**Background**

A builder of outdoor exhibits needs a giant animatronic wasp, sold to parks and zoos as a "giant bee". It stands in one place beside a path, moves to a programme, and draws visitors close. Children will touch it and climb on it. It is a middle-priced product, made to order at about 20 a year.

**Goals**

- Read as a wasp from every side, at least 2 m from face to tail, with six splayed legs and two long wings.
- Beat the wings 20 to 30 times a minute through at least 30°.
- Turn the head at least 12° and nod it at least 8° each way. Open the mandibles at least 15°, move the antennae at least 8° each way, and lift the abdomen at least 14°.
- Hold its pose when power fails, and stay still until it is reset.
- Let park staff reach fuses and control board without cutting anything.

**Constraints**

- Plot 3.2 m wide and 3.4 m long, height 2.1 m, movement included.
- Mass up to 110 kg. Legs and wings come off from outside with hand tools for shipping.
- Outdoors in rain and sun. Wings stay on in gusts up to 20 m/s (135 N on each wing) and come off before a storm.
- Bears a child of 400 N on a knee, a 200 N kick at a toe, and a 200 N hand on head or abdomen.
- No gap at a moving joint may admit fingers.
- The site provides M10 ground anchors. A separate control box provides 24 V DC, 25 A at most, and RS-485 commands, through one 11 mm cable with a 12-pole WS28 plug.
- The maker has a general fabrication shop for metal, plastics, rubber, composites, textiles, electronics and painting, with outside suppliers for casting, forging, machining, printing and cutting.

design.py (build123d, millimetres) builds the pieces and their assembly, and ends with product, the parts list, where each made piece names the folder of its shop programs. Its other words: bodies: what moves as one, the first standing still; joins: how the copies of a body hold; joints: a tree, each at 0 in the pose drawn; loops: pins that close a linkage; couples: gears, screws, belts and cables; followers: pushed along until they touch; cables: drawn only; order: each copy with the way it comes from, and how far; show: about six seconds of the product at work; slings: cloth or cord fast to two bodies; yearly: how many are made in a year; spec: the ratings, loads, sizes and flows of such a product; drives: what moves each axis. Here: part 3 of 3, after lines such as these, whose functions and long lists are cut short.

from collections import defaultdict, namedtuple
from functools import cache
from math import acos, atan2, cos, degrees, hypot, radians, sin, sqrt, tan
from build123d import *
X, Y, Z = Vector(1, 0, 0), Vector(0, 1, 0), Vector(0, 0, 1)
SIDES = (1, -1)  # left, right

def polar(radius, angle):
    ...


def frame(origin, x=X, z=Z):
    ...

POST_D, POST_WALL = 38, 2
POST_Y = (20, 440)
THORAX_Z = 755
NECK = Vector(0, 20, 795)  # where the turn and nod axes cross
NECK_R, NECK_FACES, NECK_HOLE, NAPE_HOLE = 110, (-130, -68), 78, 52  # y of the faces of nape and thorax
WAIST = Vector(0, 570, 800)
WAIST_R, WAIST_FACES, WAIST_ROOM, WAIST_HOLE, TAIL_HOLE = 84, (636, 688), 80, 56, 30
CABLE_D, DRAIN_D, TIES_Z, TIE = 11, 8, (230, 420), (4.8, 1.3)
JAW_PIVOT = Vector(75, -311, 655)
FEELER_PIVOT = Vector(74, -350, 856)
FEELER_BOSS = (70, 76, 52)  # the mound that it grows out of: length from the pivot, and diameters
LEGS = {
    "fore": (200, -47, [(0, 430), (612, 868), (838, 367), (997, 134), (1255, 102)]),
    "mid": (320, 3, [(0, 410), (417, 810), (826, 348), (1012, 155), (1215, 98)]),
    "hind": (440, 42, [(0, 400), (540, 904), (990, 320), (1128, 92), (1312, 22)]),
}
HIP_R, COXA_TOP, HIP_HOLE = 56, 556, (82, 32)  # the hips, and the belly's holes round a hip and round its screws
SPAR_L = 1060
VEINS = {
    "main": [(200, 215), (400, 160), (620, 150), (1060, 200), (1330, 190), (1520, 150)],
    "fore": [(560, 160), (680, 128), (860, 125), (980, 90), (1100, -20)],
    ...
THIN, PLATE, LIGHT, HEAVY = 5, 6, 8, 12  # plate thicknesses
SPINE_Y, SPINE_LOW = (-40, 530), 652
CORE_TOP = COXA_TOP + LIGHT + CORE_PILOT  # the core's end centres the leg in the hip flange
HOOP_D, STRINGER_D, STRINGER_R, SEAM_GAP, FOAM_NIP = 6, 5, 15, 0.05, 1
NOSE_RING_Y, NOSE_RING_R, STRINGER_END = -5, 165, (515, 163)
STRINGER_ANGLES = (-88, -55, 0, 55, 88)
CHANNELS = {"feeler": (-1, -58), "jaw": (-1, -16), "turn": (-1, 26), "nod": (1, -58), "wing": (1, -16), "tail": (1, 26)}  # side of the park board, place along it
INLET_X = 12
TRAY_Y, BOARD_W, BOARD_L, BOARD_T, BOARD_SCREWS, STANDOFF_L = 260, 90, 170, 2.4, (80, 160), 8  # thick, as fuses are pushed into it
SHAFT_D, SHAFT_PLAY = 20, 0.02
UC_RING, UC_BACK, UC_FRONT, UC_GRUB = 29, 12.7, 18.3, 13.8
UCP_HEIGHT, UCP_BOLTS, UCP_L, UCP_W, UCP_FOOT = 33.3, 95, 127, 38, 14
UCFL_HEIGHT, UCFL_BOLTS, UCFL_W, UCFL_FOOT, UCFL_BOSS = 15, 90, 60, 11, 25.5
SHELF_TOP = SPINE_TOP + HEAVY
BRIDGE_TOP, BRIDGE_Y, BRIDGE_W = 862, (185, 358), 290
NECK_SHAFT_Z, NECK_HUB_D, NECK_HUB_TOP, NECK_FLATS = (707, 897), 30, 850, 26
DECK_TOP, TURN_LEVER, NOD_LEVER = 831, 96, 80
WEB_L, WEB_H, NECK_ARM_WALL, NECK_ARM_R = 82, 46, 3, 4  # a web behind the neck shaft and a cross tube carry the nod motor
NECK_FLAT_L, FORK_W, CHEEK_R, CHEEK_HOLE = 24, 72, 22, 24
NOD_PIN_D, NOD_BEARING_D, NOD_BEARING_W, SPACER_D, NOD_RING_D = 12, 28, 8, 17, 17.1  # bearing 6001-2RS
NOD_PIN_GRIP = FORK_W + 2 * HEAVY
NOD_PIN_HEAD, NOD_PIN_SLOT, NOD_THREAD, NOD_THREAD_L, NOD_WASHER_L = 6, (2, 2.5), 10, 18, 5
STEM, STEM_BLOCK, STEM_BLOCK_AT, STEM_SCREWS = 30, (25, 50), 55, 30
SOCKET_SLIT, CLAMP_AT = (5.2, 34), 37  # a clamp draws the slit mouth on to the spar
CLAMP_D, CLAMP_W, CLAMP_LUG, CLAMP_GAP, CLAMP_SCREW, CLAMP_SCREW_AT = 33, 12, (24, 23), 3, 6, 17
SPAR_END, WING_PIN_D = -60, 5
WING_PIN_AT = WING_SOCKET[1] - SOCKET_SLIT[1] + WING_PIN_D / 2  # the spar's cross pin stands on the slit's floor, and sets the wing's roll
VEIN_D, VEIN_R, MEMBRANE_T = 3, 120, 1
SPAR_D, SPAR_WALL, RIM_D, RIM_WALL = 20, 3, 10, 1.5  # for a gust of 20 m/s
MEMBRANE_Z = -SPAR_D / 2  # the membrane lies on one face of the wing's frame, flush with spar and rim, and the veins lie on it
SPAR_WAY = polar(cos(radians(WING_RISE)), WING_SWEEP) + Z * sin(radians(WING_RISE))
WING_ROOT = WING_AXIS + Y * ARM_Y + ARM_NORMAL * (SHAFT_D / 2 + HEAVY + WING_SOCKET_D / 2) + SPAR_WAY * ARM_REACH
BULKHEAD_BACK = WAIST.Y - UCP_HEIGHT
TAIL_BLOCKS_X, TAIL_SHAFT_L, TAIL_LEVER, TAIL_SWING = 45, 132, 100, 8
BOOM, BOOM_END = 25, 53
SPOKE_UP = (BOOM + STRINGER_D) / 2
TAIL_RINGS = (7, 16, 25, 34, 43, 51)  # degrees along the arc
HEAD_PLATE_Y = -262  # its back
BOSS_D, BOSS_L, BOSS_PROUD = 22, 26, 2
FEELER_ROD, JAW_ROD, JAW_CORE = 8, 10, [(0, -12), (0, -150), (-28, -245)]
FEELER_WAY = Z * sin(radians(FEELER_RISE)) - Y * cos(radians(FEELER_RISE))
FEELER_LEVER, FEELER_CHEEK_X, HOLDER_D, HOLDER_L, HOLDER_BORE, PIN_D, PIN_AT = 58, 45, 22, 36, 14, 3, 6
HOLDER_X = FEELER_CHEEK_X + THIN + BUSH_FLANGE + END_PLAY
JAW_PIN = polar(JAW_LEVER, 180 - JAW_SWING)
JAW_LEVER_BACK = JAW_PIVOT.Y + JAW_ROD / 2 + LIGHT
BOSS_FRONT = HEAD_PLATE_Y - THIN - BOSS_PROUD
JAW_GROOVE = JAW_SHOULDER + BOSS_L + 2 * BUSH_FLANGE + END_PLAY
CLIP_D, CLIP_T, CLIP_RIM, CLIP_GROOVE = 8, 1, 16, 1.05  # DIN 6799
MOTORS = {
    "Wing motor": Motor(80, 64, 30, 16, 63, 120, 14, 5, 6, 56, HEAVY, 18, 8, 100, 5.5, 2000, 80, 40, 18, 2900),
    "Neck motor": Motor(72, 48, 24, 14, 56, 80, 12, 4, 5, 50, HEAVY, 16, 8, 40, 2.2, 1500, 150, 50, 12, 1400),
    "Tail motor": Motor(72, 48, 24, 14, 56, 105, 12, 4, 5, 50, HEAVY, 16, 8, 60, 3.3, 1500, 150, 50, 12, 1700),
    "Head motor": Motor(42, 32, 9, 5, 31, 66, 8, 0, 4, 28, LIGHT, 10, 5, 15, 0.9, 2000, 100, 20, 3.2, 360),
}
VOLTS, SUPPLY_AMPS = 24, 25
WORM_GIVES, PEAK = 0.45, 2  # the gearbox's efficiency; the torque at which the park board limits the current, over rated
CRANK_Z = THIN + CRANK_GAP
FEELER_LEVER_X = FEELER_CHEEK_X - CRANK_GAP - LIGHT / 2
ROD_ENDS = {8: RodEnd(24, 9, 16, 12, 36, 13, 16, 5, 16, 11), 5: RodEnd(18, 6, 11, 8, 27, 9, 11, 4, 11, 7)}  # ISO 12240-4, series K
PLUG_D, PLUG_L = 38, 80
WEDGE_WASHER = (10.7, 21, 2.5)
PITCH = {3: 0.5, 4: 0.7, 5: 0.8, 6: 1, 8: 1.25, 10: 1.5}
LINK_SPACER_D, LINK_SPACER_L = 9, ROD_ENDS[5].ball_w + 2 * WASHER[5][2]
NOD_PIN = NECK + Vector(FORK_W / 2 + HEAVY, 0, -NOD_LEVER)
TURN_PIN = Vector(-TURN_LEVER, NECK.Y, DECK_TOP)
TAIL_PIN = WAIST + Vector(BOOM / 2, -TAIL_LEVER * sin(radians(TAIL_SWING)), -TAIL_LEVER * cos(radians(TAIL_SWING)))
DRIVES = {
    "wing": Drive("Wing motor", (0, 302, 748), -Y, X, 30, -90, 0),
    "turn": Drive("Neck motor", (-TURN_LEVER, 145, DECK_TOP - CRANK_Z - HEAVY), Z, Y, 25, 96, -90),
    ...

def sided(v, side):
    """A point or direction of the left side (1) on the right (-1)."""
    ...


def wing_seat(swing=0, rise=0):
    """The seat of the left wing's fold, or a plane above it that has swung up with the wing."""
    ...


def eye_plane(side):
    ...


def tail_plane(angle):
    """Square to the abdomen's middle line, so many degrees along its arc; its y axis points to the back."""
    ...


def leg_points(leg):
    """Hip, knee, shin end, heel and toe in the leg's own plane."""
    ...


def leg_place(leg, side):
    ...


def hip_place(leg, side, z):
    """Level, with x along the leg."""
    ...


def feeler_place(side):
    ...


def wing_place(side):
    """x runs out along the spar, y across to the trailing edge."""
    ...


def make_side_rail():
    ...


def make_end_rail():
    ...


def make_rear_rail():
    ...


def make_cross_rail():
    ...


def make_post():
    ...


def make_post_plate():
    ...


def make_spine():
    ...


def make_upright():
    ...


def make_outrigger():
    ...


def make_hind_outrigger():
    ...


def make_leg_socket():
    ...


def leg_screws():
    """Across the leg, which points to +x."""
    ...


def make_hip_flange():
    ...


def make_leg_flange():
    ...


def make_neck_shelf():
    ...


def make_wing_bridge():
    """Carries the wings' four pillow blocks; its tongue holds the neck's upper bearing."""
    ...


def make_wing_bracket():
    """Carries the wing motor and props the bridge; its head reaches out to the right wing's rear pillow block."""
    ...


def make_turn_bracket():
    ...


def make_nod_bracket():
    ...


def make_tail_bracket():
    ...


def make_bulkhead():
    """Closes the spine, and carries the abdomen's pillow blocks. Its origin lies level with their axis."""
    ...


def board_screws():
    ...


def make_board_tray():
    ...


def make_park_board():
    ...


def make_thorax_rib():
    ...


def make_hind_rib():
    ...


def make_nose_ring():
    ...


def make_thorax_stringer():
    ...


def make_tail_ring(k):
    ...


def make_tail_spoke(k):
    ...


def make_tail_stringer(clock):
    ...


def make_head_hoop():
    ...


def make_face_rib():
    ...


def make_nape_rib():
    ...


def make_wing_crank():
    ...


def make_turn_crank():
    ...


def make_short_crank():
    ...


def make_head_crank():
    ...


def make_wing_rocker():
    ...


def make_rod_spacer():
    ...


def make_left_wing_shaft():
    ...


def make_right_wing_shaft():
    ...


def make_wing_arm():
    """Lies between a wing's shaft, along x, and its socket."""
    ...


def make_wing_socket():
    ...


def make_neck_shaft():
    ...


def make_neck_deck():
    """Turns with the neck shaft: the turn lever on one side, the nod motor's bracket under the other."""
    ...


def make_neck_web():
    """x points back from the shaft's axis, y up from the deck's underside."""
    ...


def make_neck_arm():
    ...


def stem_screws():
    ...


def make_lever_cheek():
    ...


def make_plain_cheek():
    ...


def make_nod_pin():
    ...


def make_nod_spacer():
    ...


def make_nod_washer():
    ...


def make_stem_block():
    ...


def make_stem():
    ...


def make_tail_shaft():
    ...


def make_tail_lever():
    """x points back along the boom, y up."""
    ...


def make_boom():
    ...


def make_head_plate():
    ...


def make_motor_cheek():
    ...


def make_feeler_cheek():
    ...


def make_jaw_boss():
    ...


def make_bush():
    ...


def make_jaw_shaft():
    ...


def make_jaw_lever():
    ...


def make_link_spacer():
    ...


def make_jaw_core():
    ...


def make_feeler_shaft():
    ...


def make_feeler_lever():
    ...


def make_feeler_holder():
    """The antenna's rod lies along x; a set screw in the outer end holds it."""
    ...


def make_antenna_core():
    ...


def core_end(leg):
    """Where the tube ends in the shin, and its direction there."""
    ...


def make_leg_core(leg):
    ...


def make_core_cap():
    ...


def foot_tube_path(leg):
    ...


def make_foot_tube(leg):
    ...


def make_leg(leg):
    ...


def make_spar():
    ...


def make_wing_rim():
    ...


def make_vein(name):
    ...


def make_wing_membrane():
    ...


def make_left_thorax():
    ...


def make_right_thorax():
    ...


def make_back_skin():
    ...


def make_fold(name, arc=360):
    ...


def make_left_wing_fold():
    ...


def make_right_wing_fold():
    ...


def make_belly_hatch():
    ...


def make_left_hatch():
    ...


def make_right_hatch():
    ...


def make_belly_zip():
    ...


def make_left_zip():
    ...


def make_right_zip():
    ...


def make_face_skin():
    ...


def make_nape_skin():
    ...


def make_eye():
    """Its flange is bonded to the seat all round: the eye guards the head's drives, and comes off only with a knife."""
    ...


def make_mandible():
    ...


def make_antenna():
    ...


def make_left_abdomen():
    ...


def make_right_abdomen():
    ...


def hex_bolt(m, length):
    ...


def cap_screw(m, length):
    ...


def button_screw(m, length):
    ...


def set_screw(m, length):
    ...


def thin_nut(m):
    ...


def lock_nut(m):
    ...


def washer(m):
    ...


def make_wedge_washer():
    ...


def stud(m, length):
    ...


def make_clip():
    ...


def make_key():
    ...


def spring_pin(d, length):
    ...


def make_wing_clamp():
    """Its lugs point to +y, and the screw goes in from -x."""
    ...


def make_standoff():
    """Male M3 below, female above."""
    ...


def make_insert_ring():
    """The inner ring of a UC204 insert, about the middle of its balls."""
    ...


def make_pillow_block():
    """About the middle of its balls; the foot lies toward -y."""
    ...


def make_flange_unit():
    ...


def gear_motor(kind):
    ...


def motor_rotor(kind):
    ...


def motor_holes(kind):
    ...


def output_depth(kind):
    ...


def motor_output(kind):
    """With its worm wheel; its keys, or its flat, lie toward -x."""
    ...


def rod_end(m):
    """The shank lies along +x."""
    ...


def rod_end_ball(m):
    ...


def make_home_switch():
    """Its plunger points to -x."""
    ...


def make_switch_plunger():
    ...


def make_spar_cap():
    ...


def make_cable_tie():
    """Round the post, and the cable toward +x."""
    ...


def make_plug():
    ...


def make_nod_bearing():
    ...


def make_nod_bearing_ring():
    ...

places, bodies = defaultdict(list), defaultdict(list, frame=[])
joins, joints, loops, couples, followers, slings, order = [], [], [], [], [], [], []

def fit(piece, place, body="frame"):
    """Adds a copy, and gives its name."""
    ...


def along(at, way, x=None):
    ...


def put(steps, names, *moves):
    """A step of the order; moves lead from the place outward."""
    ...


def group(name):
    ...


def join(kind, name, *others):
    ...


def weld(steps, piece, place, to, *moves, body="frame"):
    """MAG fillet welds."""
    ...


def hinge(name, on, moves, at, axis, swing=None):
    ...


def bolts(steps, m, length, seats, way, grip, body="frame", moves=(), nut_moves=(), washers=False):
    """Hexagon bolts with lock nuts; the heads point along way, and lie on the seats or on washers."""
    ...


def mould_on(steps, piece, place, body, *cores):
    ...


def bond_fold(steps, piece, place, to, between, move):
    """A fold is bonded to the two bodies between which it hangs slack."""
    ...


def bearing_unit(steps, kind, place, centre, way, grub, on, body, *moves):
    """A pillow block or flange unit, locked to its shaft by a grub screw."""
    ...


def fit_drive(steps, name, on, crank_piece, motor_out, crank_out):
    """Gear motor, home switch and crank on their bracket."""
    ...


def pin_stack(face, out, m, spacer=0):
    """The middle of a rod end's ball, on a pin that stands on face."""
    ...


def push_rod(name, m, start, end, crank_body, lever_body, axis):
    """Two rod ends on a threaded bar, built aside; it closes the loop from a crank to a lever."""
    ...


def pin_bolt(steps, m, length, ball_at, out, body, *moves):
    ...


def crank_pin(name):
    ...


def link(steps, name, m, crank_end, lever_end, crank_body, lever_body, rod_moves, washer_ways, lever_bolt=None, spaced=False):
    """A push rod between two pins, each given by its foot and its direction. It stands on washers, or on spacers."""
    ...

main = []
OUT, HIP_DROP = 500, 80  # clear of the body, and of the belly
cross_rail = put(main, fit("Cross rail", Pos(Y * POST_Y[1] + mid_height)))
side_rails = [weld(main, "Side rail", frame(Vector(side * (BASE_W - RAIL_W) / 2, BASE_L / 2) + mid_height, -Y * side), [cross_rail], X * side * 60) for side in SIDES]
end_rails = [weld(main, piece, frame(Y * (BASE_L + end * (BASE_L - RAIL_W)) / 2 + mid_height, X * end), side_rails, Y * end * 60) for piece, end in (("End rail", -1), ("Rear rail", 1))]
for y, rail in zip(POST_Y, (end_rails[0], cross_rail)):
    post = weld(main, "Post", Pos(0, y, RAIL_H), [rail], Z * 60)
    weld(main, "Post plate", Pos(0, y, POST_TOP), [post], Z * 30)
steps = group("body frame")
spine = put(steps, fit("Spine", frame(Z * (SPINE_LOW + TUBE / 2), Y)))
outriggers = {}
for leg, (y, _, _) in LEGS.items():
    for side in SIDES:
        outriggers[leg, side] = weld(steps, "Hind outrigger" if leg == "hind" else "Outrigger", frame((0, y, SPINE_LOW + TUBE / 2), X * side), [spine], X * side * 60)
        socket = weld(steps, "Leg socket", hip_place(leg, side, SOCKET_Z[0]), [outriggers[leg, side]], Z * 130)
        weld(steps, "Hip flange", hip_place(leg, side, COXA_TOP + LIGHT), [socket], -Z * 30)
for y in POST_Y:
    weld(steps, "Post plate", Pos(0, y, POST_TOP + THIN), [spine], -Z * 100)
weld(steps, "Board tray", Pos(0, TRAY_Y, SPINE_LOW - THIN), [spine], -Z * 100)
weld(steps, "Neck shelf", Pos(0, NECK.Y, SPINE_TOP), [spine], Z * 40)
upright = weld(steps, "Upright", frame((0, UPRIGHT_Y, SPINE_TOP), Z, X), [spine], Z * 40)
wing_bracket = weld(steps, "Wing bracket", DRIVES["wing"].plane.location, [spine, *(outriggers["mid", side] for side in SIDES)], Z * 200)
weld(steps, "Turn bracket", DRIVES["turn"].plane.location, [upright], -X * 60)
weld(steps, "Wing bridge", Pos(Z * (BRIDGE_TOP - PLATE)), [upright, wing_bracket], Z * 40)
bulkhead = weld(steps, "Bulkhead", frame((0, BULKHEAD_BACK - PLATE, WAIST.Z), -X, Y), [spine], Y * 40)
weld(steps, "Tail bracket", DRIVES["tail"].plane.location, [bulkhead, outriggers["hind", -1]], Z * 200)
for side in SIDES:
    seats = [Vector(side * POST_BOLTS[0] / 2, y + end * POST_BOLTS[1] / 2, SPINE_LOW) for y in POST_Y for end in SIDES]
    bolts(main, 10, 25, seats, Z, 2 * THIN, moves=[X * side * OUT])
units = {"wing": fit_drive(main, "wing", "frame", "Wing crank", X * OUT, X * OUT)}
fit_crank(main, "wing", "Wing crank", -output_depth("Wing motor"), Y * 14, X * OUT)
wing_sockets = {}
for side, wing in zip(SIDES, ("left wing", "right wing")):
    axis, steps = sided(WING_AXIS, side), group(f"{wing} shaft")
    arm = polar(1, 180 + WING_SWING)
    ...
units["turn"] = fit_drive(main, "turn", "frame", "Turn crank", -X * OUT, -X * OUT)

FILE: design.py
for side, piece in zip(SIDES, ("Lever cheek", "Plain cheek")):
    steps = group(piece.lower())
    cheek = put(steps, fit(piece, frame(NECK + X * side * FORK_W / 2, Y, X * side), "head"))
    place = along(NECK + X * side * (NOD_PIN_GRIP / 2 - NOD_BEARING_W), X * side)
    put(steps, [join("glue", fit("Nod bearing", place, "head"), cheek), fit("Nod bearing ring", place, "neck")], X * side * 20)  # the retainer is wicked in later, when the fork is screwed up
steps = group("neck")
neck_shaft = put(steps, fit("Neck shaft", Pos(NECK), "neck"))
deck = weld(steps, "Neck deck", Pos(0, NECK.Y, DECK_TOP - THIN), [neck_shaft], Z * 90, body="neck")
web = weld(steps, "Neck web", frame((-LIGHT / 2, NECK.Y, DECK_TOP - THIN), Y, X), [neck_shaft, deck], Y * 30, body="neck")
arm = weld(steps, "Neck arm", Pos(0, NECK.Y + WEB_L - STEM / 2, DECK_TOP - THIN - STEM / 2), [web, deck], -Z * 40, body="neck")
weld(steps, "Nod bracket", DRIVES["nod"].plane.location, [deck, arm], -Z * 40, body="neck")
foot = Vector(0, NECK.Y, SHELF_TOP)
bearing_unit(steps, "Flange unit", frame(foot, Y), foot + Z * UCFL_HEIGHT, Z, -X, "frame", "neck", -Z * 50)
units["nod"] = fit_drive(steps, "nod", "neck", "Short crank", X * 100, Y * 100)
for side, piece in zip(SIDES, ("lever cheek", "plain cheek")):
    put(steps, fit("Nod spacer", along(NECK + X * side * NECK_FLATS / 2, X * side), "neck"), X * side * 10, -Y * 100)
    put(steps, f"@{piece}", X * side * 8, -Y * 120)
put(steps, fit("Nod pin", along(NECK - X * NOD_PIN_GRIP / 2, X), "neck"), -X * 130)
put(steps, fit("Nod washer", along(NECK + X * NOD_PIN_GRIP / 2, X), "neck"), X * 22, -Y * 100)
put(steps, fit("Lock nut M10", along(NECK + X * (NOD_PIN_GRIP / 2 + NOD_WASHER_L), X), "neck"), X * 16, -Y * 100)
link(steps, "nod rod", 8, crank_pin("nod"), (NOD_PIN, X), "nod crank", "head", [-Z * 100], (-Z, -Z))
order.append(order.pop(-2))  # the rod is built before the neck that takes it
put(main, "@neck", -Y * 300)
seats = [foot + Vector(0, side * UCFL_BOLTS / 2, UCFL_FOOT) for side in SIDES]
put(main, [fit("Wedge washer", Pos(at)) for at in seats], Z * 22, -X * OUT)
put(main, [fit("Bolt M10x25", Pos(at + Z * WEDGE_WASHER[2])) for at in seats], Z * 26, -X * OUT)
top = Vector(0, NECK.Y, BRIDGE_TOP)
bearing_unit(main, "Flange unit", Pos(top), top + Z * UCFL_HEIGHT, Z, -Y, "frame", "neck", Z * 40, -Y * 200)
bolts(main, 10, 30, [top + Vector(side * UCFL_BOLTS / 2, 0, UCFL_FOOT) for side in SIDES], Z, UCFL_FOOT + PLATE, nut_moves=[-Y * 200])
hinge("head turn", "frame", "neck", NECK, Z, [-15.3, 15.1])
hinge("head nod", "neck", "head", NECK, X, [-10.7, 10.4])
link(main, "turn rod", 8, crank_pin("turn"), (TURN_PIN, Z), "turn crank", "neck", [-X * 200], (-X, -X), 35, spaced=True)
put(main, fit("Lock nut M8", along(TURN_PIN - Z * THIN, -Z), "neck"), -Z * 20)

# Abdomen: a boom with rings and stringers, on a shaft in two pillow blocks
units["tail"] = fit_drive(main, "tail", "frame", "Short crank", Z * OUT, X * OUT)
steps = group("abdomen frame")
shaft = put(steps, fit("Tail shaft", along(WAIST - X * TAIL_SHAFT_L / 2, X), "abdomen"))
lever = weld(steps, "Tail lever", frame(WAIST + X * BOOM / 2, Y, X), [shaft], X * 70, body="abdomen")
boom = weld(steps, "Boom", frame(WAIST, Y, X), [shaft, lever], -X * 60, body="abdomen")
rings = []
for k, angle in enumerate(TAIL_RINGS):
    plane = tail_plane(angle)
    lap = plane.z_dir * ((HOOP_D + STRINGER_D) / 2 + SEAM_GAP)  # a level spoke lies on the ring's front, an upright one on its back
    spoke = weld(steps, f"Tail spoke {k + 1}", along(plane.origin - lap + plane.y_dir * SPOKE_UP, X), [boom], plane.y_dir * 30, body="abdomen")
    stops = [tail_plane(a).origin for a in (angle, *TAIL_RINGS[k + 1 :], BOOM_END + 5)]
    rings.append(weld(steps, f"Tail ring {k + 1}", plane.location, [spoke], *(b - a for a, b in zip(stops, stops[1:])), body="abdomen"))
    weld(steps, f"Tail spoke {k + 1}", along(plane.origin + lap + X * SPOKE_UP, plane.y_dir), [boom, rings[-1]], plane.z_dir * 30, body="abdomen")
TAIL_STRINGERS = {"Back stringer": 90, "Belly stringer": -90, "Left stringer": 180, "Right stringer": 0}
tail_stringers = {}
for piece, clock in TAIL_STRINGERS.items():
    plane = tail_plane(TAIL_RINGS[2])
    tail_stringers[piece] = weld(steps, piece, Pos(WAIST), rings, plane.from_local_coords(polar(300, clock)) - plane.origin, body="abdomen")
for side in SIDES:
    centre = WAIST + X * side * TAIL_BLOCKS_X
    bearing_unit(steps, "Pillow block", frame(centre, -Z, X), centre, X * side, Z, "frame", "abdomen", X * side * 50)
put(main, "@abdomen frame", Y * 100)
for side in SIDES:
    seats = [Vector(side * TAIL_BLOCKS_X, BULKHEAD_BACK + UCP_FOOT, WAIST.Z + end * UCP_BOLTS / 2) for end in SIDES]
    bolts(main, 10, 35, seats, Y, UCP_FOOT + PLATE, moves=[X * side * OUT], nut_moves=[X * side * OUT], washers=True)
hinge("abdomen", "frame", "abdomen", WAIST, X, [-0.1, 17.1])
rod_way = pin_stack(TAIL_PIN, -X, 8) - pin_stack(*crank_pin("tail"), 8)
link(main, "tail rod", 8, crank_pin("tail"), (TAIL_PIN, -X), "tail crank", "abdomen", [-X * 0.8, rod_way * 1.6, -Z * 200], (Z, Y))

# Thorax cage, welded on once the drives run; they are covered for this, and the frame is painted after it
ribs = [weld(main, "Hind rib" if leg == "hind" else "Thorax rib", frame((0, y, THORAX_Z), X, -Y), [outriggers[leg, side] for side in SIDES], Z * 320) for leg, (y, _, _) in LEGS.items()]
stringers = []
for angle in STRINGER_ANGLES:
    out = Z.rotate(Axis.Y, angle)
    stringers.append(weld(main, "Thorax stringer", frame(Z * THORAX_Z, out, out.cross(Y)), ribs, out * 100))
weld(main, "Nose ring", along((0, NOSE_RING_Y, THORAX_Z), Y), stringers, -Y * 150)

# The park board goes in when the welding and painting are done, and faces the belly hatch
BOARD_AT = Vector(0, TRAY_Y, SPINE_LOW - THIN - STANDOFF_L)
put(main, [fit("Standoff", along(BOARD_AT + p + Z * STANDOFF_L, -Z)) for p in board_screws()], -Z * 80)
put(main, fit("Park board", frame(BOARD_AT, Y, -Z)), -Z * 80)
put(main, [fit("Screw M3x6", along(BOARD_AT + p - Z * BOARD_T, -Z)) for p in board_screws()], -Z * 80)

# Mandibles: shaft, lever and core are welded, the foam is moulded on, and the push rod is pinned to the lever
JAWS = ("left mandible", "right mandible")
crank_face, _ = crank_pin("jaw")
jaw_balls = [pin_stack(crank_face, -Y, 5), pin_stack(crank_face, -Y, 5, LINK_SPACER_L)]
for side, jaw, crank_ball in zip(SIDES, JAWS, jaw_balls):
    pivot = sided(JAW_PIVOT, side)
    foot = Vector(pivot.X + side * JAW_PIN.X, JAW_LEVER_BACK, pivot.Z + JAW_PIN.Y)
    lever_ball = pin_stack(foot, Y, 5, LINK_SPACER_L if side > 0 else 0)
    rod_group = push_rod(f"{jaw} rod", 5, crank_ball, lever_ball, "jaw crank", jaw, Y)
    steps, back = group(jaw), Vector(pivot.X, JAW_LEVER_BACK, pivot.Z)
    shaft = put(steps, fit("Jaw shaft", along(back, Y), jaw))
    lever = weld(steps, "Jaw lever", frame(back - Y * LIGHT / 2, X * side, -Y * side), [shaft], -Y * 20, body=jaw)
    core = weld(steps, "Jaw core", frame(pivot, X * side, -Y * side), [lever], -Y * 20, body=jaw)
    put(steps, join("overmould", fit("Mandible", frame(pivot, X * side), jaw), core), -Z * 260)
    put(steps, fit("Link spacer" if side > 0 else "Washer M5", along(foot, Y), jaw), Y * 20)
    put(steps, rod_group, Y * 20)
    pin_bolt(steps, 5, 25 if side > 0 else 16, lever_ball, Y, jaw)
    hinge(jaw, "head", jaw, pivot, -Y * side, [-0.5, 20.2])

# Antennae
antennae = {}
for side in SIDES:
    steps = group(f"antenna {side}")
    core = put(steps, fit("Antenna core", feeler_place(side), "antennae"))
    antennae[side] = mould_on(steps, "Antenna", feeler_place(side), "antennae", core)

# Head
feeler_axis = Vector(0, FEELER_PIVOT.Y, FEELER_PIVOT.Z)
steps = group("head")
plate = put(steps, fit("Head plate", DRIVES["jaw"].plane.location, "head"))
stem = weld(steps, "Stem", frame((0, HEAD_PLATE_Y, NECK.Z), Y), [plate], Y * 30, body="head")
weld(steps, "Stem block", Pos(NECK - Y * STEM_BLOCK_AT), [stem], Y * 30, body="head")
bosses = [weld(steps, "Jaw boss", along((side * JAW_PIVOT.X, BOSS_FRONT, JAW_PIVOT.Z), Y), [plate], Y * 40, body="head") for side in SIDES]
cheeks = [weld(steps, "Motor cheek", DRIVES["feeler"].plane.location, [plate], -Y * 30, body="head")]
cheeks.append(weld(steps, "Feeler cheek", frame(feeler_axis - X * (FEELER_CHEEK_X + THIN), Y, X), [plate], -Y * 30, body="head"))
hoop = weld(steps, "Head hoop", frame((0, HEAD_PLATE_Y - THIN - HOOP_D / 2, NECK.Z), X, -Y), [plate], -Y * 130, body="head")
weld(steps, "Nape rib", frame((0, HEAD_PLATE_Y, NECK.Z), Y, X), [plate, stem], X * 200, body="head")
weld(steps, "Face rib", frame((0, HEAD_PLATE_Y, NECK.Z), Y, X), [plate], -Y * 150, body="head")
for side, boss, cheek in zip(SIDES, bosses, cheeks):
    for y, inward in ((BOSS_FRONT, Y), (BOSS_FRONT + BOSS_L, -Y)):
        put(steps, join("press", fit("Bush", along((side * JAW_PIVOT.X, y, JAW_PIVOT.Z), inward), "head"), boss), -inward * 30)
    put(steps, join("press", fit("Bush", along(feeler_axis + X * side * (FEELER_CHEEK_X + THIN), -X * side), "head"), cheek), X * side * 30)
units["jaw"] = fit_drive(steps, "jaw", "head", "Head crank", Y * 250, -X * 250)
units["feeler"] = fit_drive(steps, "feeler", "head", "Head crank", -Y * 150, -Y * 150)
lever = put(steps, fit("Feeler lever", frame(feeler_axis + X * (FEELER_LEVER_X - LIGHT / 2), Y, X), "antennae"), -Y * 100)
shaft = put(steps, fit("Feeler shaft", frame(feeler_axis, Y, X), "antennae"), -X * 150)
put(steps, join("press", fit("Spring pin 3x20", along(feeler_axis + X * FEELER_LEVER_X, Z), "antennae"), shaft, lever), Z * 30)
for side in SIDES:
    holder = put(steps, fit("Feeler holder", frame(feeler_axis + X * side * HOLDER_X, FEELER_WAY, X * side), "antennae"), X * side * 30)
    way = X.cross(FEELER_WAY)
    put(steps, join("press", fit("Spring pin 3x20", along(feeler_axis + X * side * (HOLDER_X + PIN_AT), way), "antennae"), shaft, holder), way * 30)
hinge("antennae", "head", "antennae", feeler_axis, X, [-11.2, 8.9])
link(steps, "feeler rod", 5, crank_pin("feeler"), (feeler_axis + Vector(FEELER_LEVER_X - LIGHT / 2, FEELER_LEVER, 0), -X), "feeler crank", "antennae", [-X * 12, -Z * 25, -Y * 150], (-Z, Z))
order.append(order.pop(-2))
for side, jaw, face in zip(SIDES, JAWS, (crank_face, jaw_balls[0] - Y * ROD_ENDS[5].ball_w / 2)):
    put(steps, fit("Washer M5", along(face, -Y), "jaw crank"), -Y * 5)
    put(steps, f"@{jaw}", -Y * 60, X * side * 250)
    put(steps, fit("Clip", along((side * JAW_PIVOT.X, JAW_LEVER_BACK + JAW_GROOVE, JAW_PIVOT.Z), Y, Z), jaw), -Z * 30)
pin_bolt(steps, 5, 25, jaw_balls[1], -Y, "jaw crank")
nape = put(steps, join("glue", fit("Nape skin", Pos(), "head"), hoop), Y * 300)
face = put(steps, join("glue", fit("Face skin", Pos(), "head"), nape), -Y * 250)
for side in SIDES:
    bond_fold(steps, "Antenna fold", along(sided(FEELER_PIVOT, side) + FEELER_WAY * FEELER_BOSS[0], FEELER_WAY), [face, antennae[side]], ("head", "antennae"), FEELER_WAY * 40)
    put(steps, f"@antenna {side}", FEELER_WAY * 120)
    put(steps, fit("Set screw M5x10", along(sided(FEELER_PIVOT, side) + X * side * (FEELER_ROD / 2 + 10), X * side), "antennae"), X * side * 150)
    put(steps, join("glue", fit("Eye", eye_plane(side).location, "head"), face, nape), eye_plane(side).z_dir * 80)
put(main, "@head", -Y * 200)
for side in SIDES:
    put(main, [fit("Screw M8x25", along(NECK + Vector(side * NOD_PIN_GRIP / 2, y, z), X * side), "head") for y, z in stem_screws()], X * side * 200)

# Skins of thorax and abdomen. Elastic mesh and a last coat of silicone are laid over every glued seam
left = put(main, join("glue", fit("Left thorax", Pos()), *stringers[3:]), X * OUT)
right = put(main, join("glue", fit("Right thorax", Pos()), left, *stringers[:2]), -X * OUT)
tails = [put(main, join("glue", fit("Left abdomen", Pos(), "abdomen"), tail_stringers["Left stringer"]), X * OUT)]
tails.append(put(main, join("glue", fit("Right abdomen", Pos(), "abdomen"), tails[0], tail_stringers["Right stringer"]), -X * OUT))
back, plane = put(main, join("glue", fit("Back skin", Pos()), left, right), Z * 120), wing_seat()
for side, wing, skin, tail in zip(SIDES, ("left wing", "right wing"), (left, right), tails):
    bond_fold(main, "Neck fold", along((0, NECK_FACES[0], NECK.Z), Y, Z * side), [skin, nape], ("frame", "head"), X * side * 300)
    bond_fold(main, "Waist fold", along((0, WAIST_FACES[0], WAIST.Z), Y, Z * side), [skin, tail], ("frame", "abdomen"), X * side * 200)
    place = frame(sided(plane.origin, side), sided(plane.x_dir, side) * side, sided(plane.z_dir, side))
    bond_fold(main, f"{wing.capitalize()} fold", place, [skin, back, wing_sockets[side]], ("frame", wing), sided(SPAR_WAY, side) * 160)

# Legs and wings come off for shipping, with a hexagon key from outside. A leg stands with its toe on the ground, is swung up
# to its hip flange, and two screws from below, at 45 N m, clamp the flanges together. A wing's spar goes in with waterproof grease.
for leg in LEGS:
    for side in SIDES:
        steps, at, name = group(f"{leg} leg {side}"), leg_place(leg, side), leg.capitalize()
        plane, (end, way) = Plane(at), core_end(leg)
        down = plane.from_local_coords(way) - plane.origin
        core = put(steps, fit(f"{name} leg core", at))
        weld(steps, "Leg flange", hip_place(leg, side, COXA_TOP), [core], Z * 20)
        cap = weld(steps, "Core cap", at * along(end, way), [core], down * 20)
        foot = weld(steps, f"{name} foot tube", at, [cap], down * 20)
        mould_on(steps, f"{name} leg", at, "frame", core, foot)
        reach = leg_points(leg)[-1].X
        put(main, f"@{leg} leg {side}", plane.x_dir * 300)
        main[-1]["turn"] = {"at": plane.from_local_coords((reach, CORE_TOP)), "axis": plane.z_dir, "angle": degrees(HIP_DROP / reach)}
        put(main, [fit("Screw M10x20", hip_place(leg, side, COXA_TOP) * along(p, -Z)) for p in leg_screws()], -Z * 150)
for side, wing in zip(SIDES, ("left wing", "right wing")):
    steps, at = group(wing), wing_place(side)
    plane = Plane(at)
    spar = put(steps, join("clamp", fit("Spar", at * along((0, 0, 0), X, Z), wing), wing_sockets[side]))
    put(steps, join("press", fit("Spring pin 5x24", at * along(X * WING_PIN_AT, Y), wing), spar), -plane.y_dir * 30)
    rim = weld(steps, "Wing rim", at * Pos(Z * (MEMBRANE_Z + RIM_D / 2)), [spar], -plane.z_dir * 30, body=wing)
    put(steps, join("glue", fit("Spar cap", at * along(X * SPAR_L, X), wing), spar), plane.x_dir * 12, plane.z_dir * 30)
    membrane = put(steps, join("glue", fit("Wing membrane", at * Pos(Z * (MEMBRANE_Z - MEMBRANE_T)), wing), spar, rim), -plane.z_dir * 30)  # elastic sealant: the sheet grows in the sun
    for name in VEINS:
        put(steps, join("glue", fit(f"{name.capitalize()} vein", at * Pos(Z * (MEMBRANE_Z - MEMBRANE_T - VEIN_D / 2)), wing), membrane), -plane.z_dir * 30)
    collar = along(plane.origin + plane.x_dir * CLAMP_AT, plane.x_dir * side, plane.z_dir * side)
    put(main, join("clamp", fit("Wing clamp", collar, wing), wing_sockets[side]), plane.x_dir * 40)
    put(main, f"@{wing}", plane.x_dir * 200)
    put(main, fit("Screw M6x25", collar * along((-CLAMP_LUG[0] / 2, CLAMP_SCREW_AT, 0), -X), wing), -plane.z_dir * side * 100)

# A hatch opens at its zip, whose slider is locked; zip and both tapes as one glued piece
for name, way, skins in (("Belly", -Z, (left, right)), ("Left", X, (left,)), ("Right", -X, (right,))):
    steps = group(f"{name.lower()} hatch")
    hatch = put(steps, fit(f"{name} hatch", Pos()))
    put(steps, join("glue", fit(f"{name} zip", Pos()), hatch, *skins), -way * 90)
    put(main, f"@{name.lower()} hatch", way * 90)
for z in TIES_Z:  # they take a pull on the cable
    main.append({"put": [join("tie", fit("Cable tie", frame((0, POST_Y[1], z), Y)), post)], "in_place": "tied"})
PLUG_AT, PLUG_WAY = Vector(-400, 550, PLUG_D / 2), polar(1, 150)
put(main, fit("Plug", along(PLUG_AT, PLUG_WAY)), Z * 100)
order += main


def copies(piece, shape):
    return [place * shape for place in places[piece]]


if __name__ == "__main__":
    assembly = Compound(children=[
        *copies("Cross rail", make_cross_rail()),  # Cross rail
        *copies("Side rail", make_side_rail()),  # Side rail
        *copies("End rail", make_end_rail()),  # End rail
        *copies("Rear rail", make_rear_rail()),  # Rear rail
        *copies("Post", make_post()),  # Post
        *copies("Post plate", make_post_plate()),  # Post plate
        *copies("Spine", make_spine()),  # Spine
        *copies("Outrigger", make_outrigger()),  # Outrigger
        *copies("Leg socket", make_leg_socket()),  # Leg socket
        *copies("Hip flange", make_hip_flange()),  # Hip flange
        *copies("Hind outrigger", make_hind_outrigger()),  # Hind outrigger
        *copies("Board tray", make_board_tray()),  # Board tray
        *copies("Neck shelf", make_neck_shelf()),  # Neck shelf
        *copies("Upright", make_upright()),  # Upright
        *copies("Wing bracket", make_wing_bracket()),  # Wing bracket
        *copies("Turn bracket", make_turn_bracket()),  # Turn bracket
        *copies("Wing bridge", make_wing_bridge()),  # Wing bridge
        *copies("Bulkhead", make_bulkhead()),  # Bulkhead
        *copies("Tail bracket", make_tail_bracket()),  # Tail bracket
        *copies("Bolt M10x25", hex_bolt(10, 25)),  # Bolt M10x25
        *copies("Lock nut M10", lock_nut(10)),  # Lock nut M10
        *copies("Wing motor", gear_motor("Wing motor")),  # Wing motor
        *copies("Wing motor rotor", motor_rotor("Wing motor")),  # Wing motor rotor
        *copies("Wing motor shaft", motor_output("Wing motor")),  # Wing motor shaft
        *copies("Screw M6x16", button_screw(6, 16)),  # Screw M6x16
        *copies("Wing crank", make_wing_crank()),  # Wing crank
        *copies("Set screw M4x8", set_screw(4, 8)),  # Set screw M4x8
        *copies("Home switch", make_home_switch()),  # Home switch
        *copies("Switch plunger", make_switch_plunger()),  # Switch plunger
        *copies("Screw M3x14", button_screw(3, 14)),  # Screw M3x14
        *copies("Left wing shaft", make_left_wing_shaft()),  # Left wing shaft
        *copies("Wing arm", make_wing_arm()),  # Wing arm
        *copies("Wing socket", make_wing_socket()),  # Wing socket
        *copies("Pillow block", make_pillow_block()),  # Pillow block
        *copies("Pillow block ring", make_insert_ring()),  # Pillow block ring
        *copies("Set screw M6x6", set_screw(6, 6)),  # Set screw M6x6
        *copies("Key", make_key()),  # Key
        *copies("Wing rocker", make_wing_rocker()),  # Wing rocker
        *copies("Washer M10", washer(10)),  # Washer M10
        *copies("Bolt M10x35", hex_bolt(10, 35)),  # Bolt M10x35
        *copies("Stud M8x100", stud(8, 100)),  # Stud M8x100
        *copies("Thin nut M8", thin_nut(8)),  # Thin nut M8
        *copies("Rod end M8", rod_end(8)),  # Rod end M8
        *copies("Rod end ball M8", rod_end_ball(8)),  # Rod end ball M8
        *copies("Rod spacer", make_rod_spacer()),  # Rod spacer
        *copies("Washer M8", washer(8)),  # Washer M8
        *copies("Bolt M8x25", hex_bolt(8, 25)),  # Bolt M8x25
        *copies("Right wing shaft", make_right_wing_shaft()),  # Right wing shaft
        *copies("Neck motor", gear_motor("Neck motor")),  # Neck motor
        *copies("Neck motor rotor", motor_rotor("Neck motor")),  # Neck motor rotor
        *copies("Neck motor shaft", motor_output("Neck motor")),  # Neck motor shaft
        *copies("Screw M5x12", button_screw(5, 12)),  # Screw M5x12
        *copies("Turn crank", make_turn_crank()),  # Turn crank
        *copies("Lever cheek", make_lever_cheek()),  # Lever cheek
        *copies("Nod bearing", make_nod_bearing()),  # Nod bearing
        *copies("Nod bearing ring", make_nod_bearing_ring()),  # Nod bearing ring
        *copies("Plain cheek", make_plain_cheek()),  # Plain cheek
        *copies("Neck shaft", make_neck_shaft()),  # Neck shaft
        *copies("Neck deck", make_neck_deck()),  # Neck deck
        *copies("Neck web", make_neck_web()),  # Neck web
        *copies("Neck arm", make_neck_arm()),  # Neck arm
        *copies("Nod bracket", make_nod_bracket()),  # Nod bracket
        *copies("Flange unit", make_flange_unit()),  # Flange unit
        *copies("Flange unit ring", make_insert_ring()),  # Flange unit ring
        *copies("Short crank", make_short_crank()),  # Short crank
        *copies("Nod spacer", make_nod_spacer()),  # Nod spacer
        *copies("Nod pin", make_nod_pin()),  # Nod pin
        *copies("Nod washer", make_nod_washer()),  # Nod washer
        *copies("Stud M8x75", stud(8, 75)),  # Stud M8x75
        *copies("Wedge washer", make_wedge_washer()),  # Wedge washer
        *copies("Bolt M10x30", hex_bolt(10, 30)),  # Bolt M10x30
        *copies("Stud M8x80", stud(8, 80)),  # Stud M8x80
        *copies("Bolt M8x30", hex_bolt(8, 30)),  # Bolt M8x30
        *copies("Bolt M8x35", hex_bolt(8, 35)),  # Bolt M8x35
        *copies("Lock nut M8", lock_nut(8)),  # Lock nut M8
        *copies("Tail motor", gear_motor("Tail motor")),  # Tail motor
        *copies("Tail motor rotor", motor_rotor("Tail motor")),  # Tail motor rotor
        *copies("Tail motor shaft", motor_output("Tail motor")),  # Tail motor shaft
        *copies("Tail shaft", make_tail_shaft()),  # Tail shaft
        *copies("Tail lever", make_tail_lever()),  # Tail lever
        *copies("Boom", make_boom()),  # Boom
        *copies("Tail spoke 1", make_tail_spoke(0)),  # Tail spoke 1
        *copies("Tail ring 1", make_tail_ring(0)),  # Tail ring 1
        *copies("Tail spoke 2", make_tail_spoke(1)),  # Tail spoke 2
        *copies("Tail ring 2", make_tail_ring(1)),  # Tail ring 2
        *copies("Tail spoke 3", make_tail_spoke(2)),  # Tail spoke 3
        *copies("Tail ring 3", make_tail_ring(2)),  # Tail ring 3
        *copies("Tail spoke 4", make_tail_spoke(3)),  # Tail spoke 4
        *copies("Tail ring 4", make_tail_ring(3)),  # Tail ring 4
        *copies("Tail spoke 5", make_tail_spoke(4)),  # Tail spoke 5
        *copies("Tail ring 5", make_tail_ring(4)),  # Tail ring 5
        *copies("Tail spoke 6", make_tail_spoke(5)),  # Tail spoke 6
        *copies("Tail ring 6", make_tail_ring(5)),  # Tail ring 6
        *copies("Back stringer", make_tail_stringer(TAIL_STRINGERS["Back stringer"])),  # Back stringer
        *copies("Belly stringer", make_tail_stringer(TAIL_STRINGERS["Belly stringer"])),  # Belly stringer
        *copies("Left stringer", make_tail_stringer(TAIL_STRINGERS["Left stringer"])),  # Left stringer
        *copies("Right stringer", make_tail_stringer(TAIL_STRINGERS["Right stringer"])),  # Right stringer
        *copies("Thorax rib", make_thorax_rib()),  # Thorax rib
        *copies("Hind rib", make_hind_rib()),  # Hind rib
        *copies("Thorax stringer", make_thorax_stringer()),  # Thorax stringer
        *copies("Nose ring", make_nose_ring()),  # Nose ring
        *copies("Standoff", make_standoff()),  # Standoff
        *copies("Park board", make_park_board()),  # Park board
        *copies("Screw M3x6", button_screw(3, 6)),  # Screw M3x6
        *copies("Stud M5x35", stud(5, 35)),  # Stud M5x35
        *copies("Thin nut M5", thin_nut(5)),  # Thin nut M5
        *copies("Rod end M5", rod_end(5)),  # Rod end M5
        *copies("Rod end ball M5", rod_end_ball(5)),  # Rod end ball M5
        *copies("Jaw shaft", make_jaw_shaft()),  # Jaw shaft
        *copies("Jaw lever", make_jaw_lever()),  # Jaw lever
        *copies("Jaw core", make_jaw_core()),  # Jaw core
        *copies("Mandible", make_mandible()),  # Mandible
        *copies("Link spacer", make_link_spacer()),  # Link spacer
        *copies("Bolt M5x25", hex_bolt(5, 25)),  # Bolt M5x25
        *copies("Washer M5", washer(5)),  # Washer M5
        *copies("Bolt M5x16", hex_bolt(5, 16)),  # Bolt M5x16
        *copies("Antenna fold", make_fold("antenna")),  # Antenna fold
        *copies("Neck fold", make_fold("neck", 180)),  # Neck fold
        *copies("Waist fold", make_fold("waist", 180)),  # Waist fold
        *copies("Left wing fold", make_left_wing_fold()),  # Left wing fold
        *copies("Right wing fold", make_right_wing_fold()),  # Right wing fold
        *copies("Antenna core", make_antenna_core()),  # Antenna core
        *copies("Antenna", make_antenna()),  # Antenna
        *copies("Head plate", make_head_plate()),  # Head plate
        *copies("Stem", make_stem()),  # Stem
        *copies("Stem block", make_stem_block()),  # Stem block
        *copies("Jaw boss", make_jaw_boss()),  # Jaw boss
        *copies("Motor cheek", make_motor_cheek()),  # Motor cheek
        *copies("Feeler cheek", make_feeler_cheek()),  # Feeler cheek
        *copies("Head hoop", make_head_hoop()),  # Head hoop
        *copies("Nape rib", make_nape_rib()),  # Nape rib
        *copies("Face rib", make_face_rib()),  # Face rib
        *copies("Bush", make_bush()),  # Bush
        *copies("Head motor", gear_motor("Head motor")),  # Head motor
        *copies("Head motor rotor", motor_rotor("Head motor")),  # Head motor rotor
        *copies("Head motor shaft", motor_output("Head motor")),  # Head motor shaft
        *copies("Screw M4x10", button_screw(4, 10)),  # Screw M4x10
        *copies("Head crank", make_head_crank()),  # Head crank
        *copies("Set screw M4x6", set_screw(4, 6)),  # Set screw M4x6
        *copies("Feeler lever", make_feeler_lever()),  # Feeler lever
        *copies("Feeler shaft", make_feeler_shaft()),  # Feeler shaft
        *copies("Spring pin 3x20", spring_pin(PIN_D, 20)),  # Spring pin 3x20
        *copies("Feeler holder", make_feeler_holder()),  # Feeler holder
        *copies("Stud M5x30", stud(5, 30)),  # Stud M5x30
        *copies("Clip", make_clip()),  # Clip
        *copies("Nape skin", make_nape_skin()),  # Nape skin
        *copies("Face skin", make_face_skin()),  # Face skin
        *copies("Set screw M5x10", set_screw(5, 10)),  # Set screw M5x10
        *copies("Eye", make_eye()),  # Eye
        *copies("Screw M8x25", cap_screw(8, 25)),  # Screw M8x25
        *copies("Left thorax", make_left_thorax()),  # Left thorax
        *copies("Right thorax", make_right_thorax()),  # Right thorax
        *copies("Left abdomen", make_left_abdomen()),  # Left abdomen
        *copies("Right abdomen", make_right_abdomen()),  # Right abdomen
        *copies("Back skin", make_back_skin()),  # Back skin
        *copies("Fore leg core", make_leg_core("fore")),  # Fore leg core
        *copies("Leg flange", make_leg_flange()),  # Leg flange
        *copies("Core cap", make_core_cap()),  # Core cap
        *copies("Fore foot tube", make_foot_tube("fore")),  # Fore foot tube
        *copies("Fore leg", make_leg("fore")),  # Fore leg
        *copies("Screw M10x20", cap_screw(10, 20)),  # Screw M10x20
        *copies("Mid leg core", make_leg_core("mid")),  # Mid leg core
        *copies("Mid foot tube", make_foot_tube("mid")),  # Mid foot tube
        *copies("Mid leg", make_leg("mid")),  # Mid leg
        *copies("Hind leg core", make_leg_core("hind")),  # Hind leg core
        *copies("Hind foot tube", make_foot_tube("hind")),  # Hind foot tube
        *copies("Hind leg", make_leg("hind")),  # Hind leg
        *copies("Spar", make_spar()),  # Spar
        *copies("Spring pin 5x24", spring_pin(WING_PIN_D, 24)),  # Spring pin 5x24
        *copies("Wing rim", make_wing_rim()),  # Wing rim
        *copies("Spar cap", make_spar_cap()),  # Spar cap
        *copies("Wing membrane", make_wing_membrane()),  # Wing membrane
        *copies("Main vein", make_vein("main")),  # Main vein
        *copies("Fore vein", make_vein("fore")),  # Fore vein
        *copies("Outer vein", make_vein("outer")),  # Outer vein
        *copies("Inner vein", make_vein("inner")),  # Inner vein
        *copies("Root vein", make_vein("root")),  # Root vein
        *copies("Wing clamp", make_wing_clamp()),  # Wing clamp
        *copies("Screw M6x25", cap_screw(6, 25)),  # Screw M6x25
        *copies("Belly hatch", make_belly_hatch()),  # Belly hatch
        *copies("Belly zip", make_belly_zip()),  # Belly zip
        *copies("Left hatch", make_left_hatch()),  # Left hatch
        *copies("Left zip", make_left_zip()),  # Left zip
        *copies("Right hatch", make_right_hatch()),  # Right hatch
        *copies("Right zip", make_right_zip()),  # Right zip
        *copies("Cable tie", make_cable_tie()),  # Cable tie
        *copies("Plug", make_plug()),  # Plug
    ])

# ---------------------------------------------------------------- the product

YELLOW, ORANGE, BLACK, PRIMER = "#f2b625 paint", "#f5a623 paint", "black paint", "dark grey paint"
S235, S355 = "mild steel S235", "structural steel S355"
MADE = [
    (S235, BLACK, ["Cross rail", "Side rail", "End rail", "Rear rail", "Post plate"]),
    (S355, BLACK, ["Post"]),
    (S235, PRIMER, [
        "Spine", "Outrigger", "Hind outrigger", "Board tray", "Neck shelf", "Upright", "Wing bracket", "Turn bracket", "Bulkhead", "Tail bracket",
        "Wing arm", "Neck deck", "Neck web", "Nod bracket", "Tail lever", "Thorax rib", "Hind rib", "Thorax stringer", "Nose ring",
        *(f"Tail {kind} {k + 1}" for kind in ("ring", "spoke") for k in range(len(TAIL_RINGS))),
        "Head plate", "Stem", "Stem block", "Jaw boss", "Motor cheek", "Feeler cheek", "Head hoop", "Nape rib", "Face rib", "Jaw lever", "Core cap",
    ]),
    (S235, "light grey paint", [f"{name.capitalize()} vein" for name in VEINS]),
    ("spring steel", PRIMER, ["Antenna core"]),
    (S355, PRIMER, [
        "Wing bridge", *TAIL_STRINGERS, "Left wing shaft", "Right wing shaft", "Neck shaft", "Tail shaft", "Jaw shaft", "Wing socket", "Spar", "Wing rim", "Neck arm", "Boom", "Jaw core",
        "Leg socket", "Hip flange", "Leg flange", *(f"{leg.capitalize()} {kind}" for leg in LEGS for kind in ("leg core", "foot tube")),
    ]),
    (S235, "zinc steel", ["Lever cheek", "Plain cheek", "Feeler lever"]),
    ("steel C45", "zinc steel", ["Wing crank", "Turn crank", "Short crank", "Head crank", "Wing rocker", "Nod pin", "Nod spacer", "Nod washer", "Link spacer", "Rod spacer", "Feeler shaft", "Feeler holder"]),
    ("phosphor bronze", "phosphor bronze", ["Bush"]),
    ("foam", YELLOW, ["Left thorax", "Right thorax", "Back skin", "Belly hatch", "Left hatch", "Right hatch", "Face skin", "Nape skin", "Left abdomen", "Right abdomen"]),
    ("foam", ORANGE, ["Fore leg", "Mid leg", "Hind leg", "Mandible"]),
    ("foam", BLACK, ["Antenna"]),
    ("rubber EPDM", "#f2b625 rubber", ["Neck fold", "Waist fold", "Left wing fold", "Right wing fold"]),
    ("rubber EPDM", "black rubber", ["Antenna fold"]),
    ("PA12", BLACK, ["Eye"]),
    ("PC", "white plastic", ["Wing membrane"]),
    ("FR4", "green", ["Park board"]),
]
pieces = {name: {"folder": name.lower().replace(" ", "_"), "material": material, "finish": finish} for material, finish, names in MADE for name in names}


def thread(d, start, end, male=False):
    return {"male": male, "d": d, "pitch": PITCH[d], "from": Vector(start), "to": Vector(end)}


def bought(name, finish, grams, *threads, material="steel"):
    return {"bought": name, "finish": finish, "material": material, "grams": grams, **({"threads": list(threads)} if threads else {})}


STANDARDS = {"Bolt": "ISO4017", "Screw": "ISO7380", "Set screw": "ISO4026", "Stud": "ROD", "Lock nut": "ISO7040", "Thin nut": "ISO4035", "Washer": "ISO7089"}
for name in places:
    kind, _, size = name.rpartition(" ")
    if kind in STANDARDS:
        pieces[name] = {"bought": f"{STANDARDS[kind]} {size}"}
for kind, motor in MOTORS.items():
    name = f"DC motor 24 V {motor.watts} W, {motor.rpm} rpm, IP65, with thermal cut-out and gearbox {motor.ratio}:1 ({motor.ratio // motor.teeth}:1 ahead of a worm {motor.teeth}:1) for {motor.bears} N m, output shaft {motor.shaft}"
    rotor_grams, shaft_grams = round(0.22 * motor.grams), round(0.0062 * (motor.shaft**2 * (output_depth(kind) + CRANK_Z + motor.crank_t) + (2 * motor.offset - motor.worm) ** 2 * 0.8 * motor.worm))
    pieces[kind] = bought(name, "aluminium", motor.grams - rotor_grams - shaft_grams, *(thread(motor.screw, at, at - Z * 2 * motor.screw) for at in motor_holes(kind)), material="aluminium")
    pieces[f"{kind} rotor"] = bought(name, "copper", rotor_grams)
    pieces[f"{kind} shaft"] = bought(name, "steel", shaft_grams)
for m, end in ROD_ENDS.items():
    name = f"rod end SI{m}T/K, female M{m}"
    pieces[f"Rod end M{m}"] = bought(name, "zinc steel", {5: 14, 8: 38}[m], thread(m, X * end.reach, X * (end.reach - end.thread)))
    pieces[f"Rod end ball M{m}"] = bought(name, "chrome", {5: 3, 8: 10}[m])
for kind, name, grams in (("Pillow block", "pillow block bearing UCP204, sealed", 570), ("Flange unit", "flange bearing UCFL204, sealed", 390)):
    pieces[kind] = bought(name, "#2f5d8a paint", grams, material="cast iron")
    pieces[f"{kind} ring"] = bought(name, "steel", 80, thread(6, (UC_RING / 2, 0, UC_GRUB), (SHAFT_D / 2, 0, UC_GRUB)))
SWITCH_NAME = "sealed microswitch V3 with roller plunger, 24 V 5 A, IP67"
pieces.update({
    **{f"Screw {size}": {"bought": f"ISO4762 {size}"} for size in ("M6x25", "M8x25", "M10x20")},
    "Wing clamp": bought("tube clamp, bore 25, 12 wide, for an M6 pinch screw, black zinc", "blackened steel", 45, thread(CLAMP_SCREW, (CLAMP_GAP / 2, CLAMP_SCREW_AT, 0), (CLAMP_LUG[0] / 2, CLAMP_SCREW_AT, 0))),
    "Spring pin 5x24": bought("spring pin ISO 8752 5 x 24", "blackened steel", 2),
    "Wedge washer": bought("wedge-lock washer pair NL10sp, 10.7 x 21 x 2.5", "zinc steel", 5),
    "Nod bearing": {"bought": "BEARING 6001"},
    "Nod bearing ring": {"bought": "BEARING 6001"},
    "Clip": {"bought": f"DIN6799 {CLIP_D}"},
    "Key": bought("parallel key DIN 6885 A 6 x 6 x 25", "steel", 7),
    "Spring pin 3x20": bought("spring pin ISO 8752 3 x 20", "blackened steel", 1),
    "Standoff": bought("hexagon standoff M3 x 8, male-female", "brass", 2, thread(3, (0, 0, 0), -Z * THIN, True), thread(3, Z * STANDOFF_L, Z * (STANDOFF_L - 6)), material="brass"),
    "Home switch": bought(SWITCH_NAME, "black plastic", 9, material="PBT"),
    "Switch plunger": bought(SWITCH_NAME, "red plastic", 1, material="acetal"),
    "Spar cap": bought("PVC end plug for tube 20 x 3", "dark grey plastic", 3, material="PVC"),
    **{f"{name} zip": bought(f"covered coil zip no. 5 with lockable slider, {metres} m", "#f2b625 plastic", round(20 * metres), material="fabric") for name, metres in (("Belly", 1), ("Left", 0.5), ("Right", 0.5))},
    "Cable tie": bought("cable tie 4.8 x 200, UV-proof", "black plastic", 1, material="PA6"),
    "Plug": bought("waterproof plug WS28, 12 poles of 10 A, IP67", "aluminium", 140, material="zinc"),
})


def drive_rating(name):
    """At the crank: N m, and degrees a second."""
    motor, rated = DRIVES[name].motor, round(DRIVES[name].rated, 1)
    return {"joint": f"{name} crank", "by": units[name], "rated": rated, "peak": PEAK * rated, "speed": 6 * motor.rpm / motor.ratio, "brake": False}


# Supply: 24 V DC, 25 A, from the control box, which also holds the mains breaker, a 25 A fuse in this rail, the sequencer, the sound
# and the stop button; the stop button drops the contactor in this rail. The box stands apart, and its lead ends at the plug on the floor.
# The 12-core cable brings +24 V and 0 V (four cores of 1 mm2 each) and an RS-485 pair with its reference to the park board; no other
# line can feed a motor. A regulator there gives 5 V for the controller. Each motor has a fuse and an H-bridge, which ramps it up
# and limits it to twice its rated current: 12 A with all running, 24 A with all at their limits.
#   wing 5.5 A, limit 11 A, fuse 7.5 A | tail, turn and nod 1.5 A, limit 3 A, fuse 2 A | jaw and feeler 0.9 A, limit 1.8 A, fuse 1 A
# The home switches are inputs only. A crank runs while the sequencer asks for it, and on to its switch; the worm then holds it.
# A drive that stays at its limit or is late at its switch backs off, is shut off and is reported. After a stop or a loss of power
# nothing moves until the sequencer is reset. No friction brakes, no encoders.
# A 4-core cable (1, 0.75 or 0.34 mm2) runs from each channel to its motor, and two of its cores go on to the home switch. Those to
# neck and head hang in a loop behind the neck's opening. The cables' plugs in the board's headers are not drawn


def cable(d, start_way, end_way, *points):
    """Through points (body, x, y, z), of which the body may be left off on the frame."""
    ats = [Vector(p[-3:]) for p in points]
    ways = [start_way, *((b - a).normalized() + (c - b).normalized() for a, b, c in zip(ats, ats[1:], ats[2:])), end_way]
    return {"d": d, "finish": "black rubber", "through": [[p[0] if len(p) > 3 else "frame", at, way.normalized()] for p, at, way in zip(points, ats, ways)]}

def from_board(name, d, end_way, *points):
    side, y = CHANNELS[name]
    return cable(d, X * side, end_way, (side * BOARD_W / 2, TRAY_Y + y, TERMINAL_Z), *points)


TERMINAL_Z = BOARD_AT.Z - 6
cables = [
    cable(CABLE_D, -PLUG_WAY, -Y, tuple(PLUG_AT), (-355, 515, 46), (-298, 486, 68), (-225, 478, 30), (-130, 482, 6), (-25, 535, 6), (42, 530, 30), (36, 490, 95),
          *((0, POST_Y[1] + (POST_D + CABLE_D) / 2, z) for z in (180, *TIES_Z, 470, 540)),
          (28, 455, 580), (36, 410, 600), (INLET_X, TRAY_Y + BOARD_L / 2, TERMINAL_Z)),
    from_board("wing", 7, Y, (84, 246, 655), (100, 250, 720), (138, 266, 770), (148, 303, 778)),
    from_board("tail", 6, -X, (80, 312, 630), (80, 380, 650), (62, 420, 760), (25, 431, 850), (-25, 431, 868)),
    from_board("turn", 6, Z, (-82, 276, 650), (-108, 256, 700), (-120, 252, 753)),
    from_board("nod", 6, Z, (78, 178, 630), (88, 110, 640), (108, 48, 690), ("neck", 113, 32, 744)),
    from_board("feeler", 5, -X, (-70, 176, 633), (-66, 105, 612), (-72, 30, 640), (-62, -5, 705), (-24, -42, 738), ("head", 6, -90, 770), ("head", 8, -170, 775), ("head", 60, -225, 778),
               ("head", 102, -270, 750), ("head", 104, -298, 718), ("head", 82, -307, 707)),
    from_board("jaw", 5, -Y, (-84, 212, 626), (-86, 115, 604), (-86, 28, 634), (-74, -8, 704), (-34, -46, 735), ("head", -6, -90, 769), ("head", -4, -160, 770), ("head", 45, -200, 745), ("head", 78, -230, 734)),
    cable(3.5, -Y, -X, (136, 304, 778), (124, 282, 768), (92, 286, 750), (67, 292, 748)),
    cable(3.5, X, -Z, (-25, 431, 852), (-6, 438, 840), (-10, 452, 812), (-13, 455, 789)),
    cable(3.5, X, -Y, (-92, 252, 781), (-60, 250, 796), (-46, 228, 822), (-42, 190, 822), (-42, 159, 821)),
    cable(3.5, Z, Y, ("neck", 113, 32, 800), ("neck", 96, 40, 812), ("neck", 76, 58, 790), ("neck", 73, 98, 782), ("neck", 74, 126, 789)),
    cable(3, -Z, -X, ("head", 80, -246, 719), ("head", 80, -257, 703), ("head", 76, -276, 708), ("head", 62, -275, 723), ("head", 43, -272, 725)),
    cable(3, -Y, Z, ("head", 66, -322, 707), ("head", 58, -340, 716), ("head", 43, -337, 745), ("head", 40, -333, 772)),
]

product = {
    "name": "Giant animatronic wasp",
    "yearly": 20,
    "pieces": pieces,
    "bodies": dict(bodies),
    "joins": joins,
    "joints": joints,
    "loops": loops,
    "couples": couples,
    "followers": followers,
    "slings": slings,
    "drives": [drive_rating(name) for name in DRIVES],
    "cables": cables,
    "order": order,
    "show": [{"move": {"wing crank": 900, "turn crank": 360, "nod crank": 360, "tail crank": 360, "jaw crank": 720, "feeler crank": 720}, "seconds": 6, "steady": True}],
    "spec": {
        "grams": 85000,
        "volts": VOLTS,
        "watts": round(VOLTS * sum(drive.amps for drive in DRIVES.values())),
        "loads": [  # wings, antennae and mandibles bear wind and weight, but not a hand's full force; the wings come off before a storm
            {"on": "Spar-1", "newtons": 135, "way": Plane(wing_place(1)).z_dir, "at": WING_ROOT + SPAR_WAY * 880},  # a gust of 20 m/s on the middle of a wing
            {"on": "Fore leg core-1", "newtons": 400, "way": -Z, "at": Plane(leg_place("fore", 1)).from_local_coords(leg_points("fore")[1] - Y * 30)},  # a child sits on a knee
            {"on": "Fore foot tube-1", "newtons": 200, "way": Plane(leg_place("fore", 1)).z_dir, "at": Plane(leg_place("fore", 1)).from_local_coords(foot_tube_path("fore") @ 1)},  # a foot trips on a toe
            {"on": "Hind leg core-1", "newtons": 200, "way": -Z, "at": Plane(leg_place("hind", 1)).from_local_coords(leg_points("hind")[1] - Y * 30)},  # a hand leans on a knee,
            {"on": "Head plate-1", "newtons": 200, "way": -Z, "at": Vector(0, HEAD_PLATE_Y, 950)},  # on the head,
            {"on": "Boom-1", "newtons": 200, "way": -Z, "at": tail_plane(TAIL_RINGS[1]).origin},  # or on the abdomen's back
        ],
    },
}
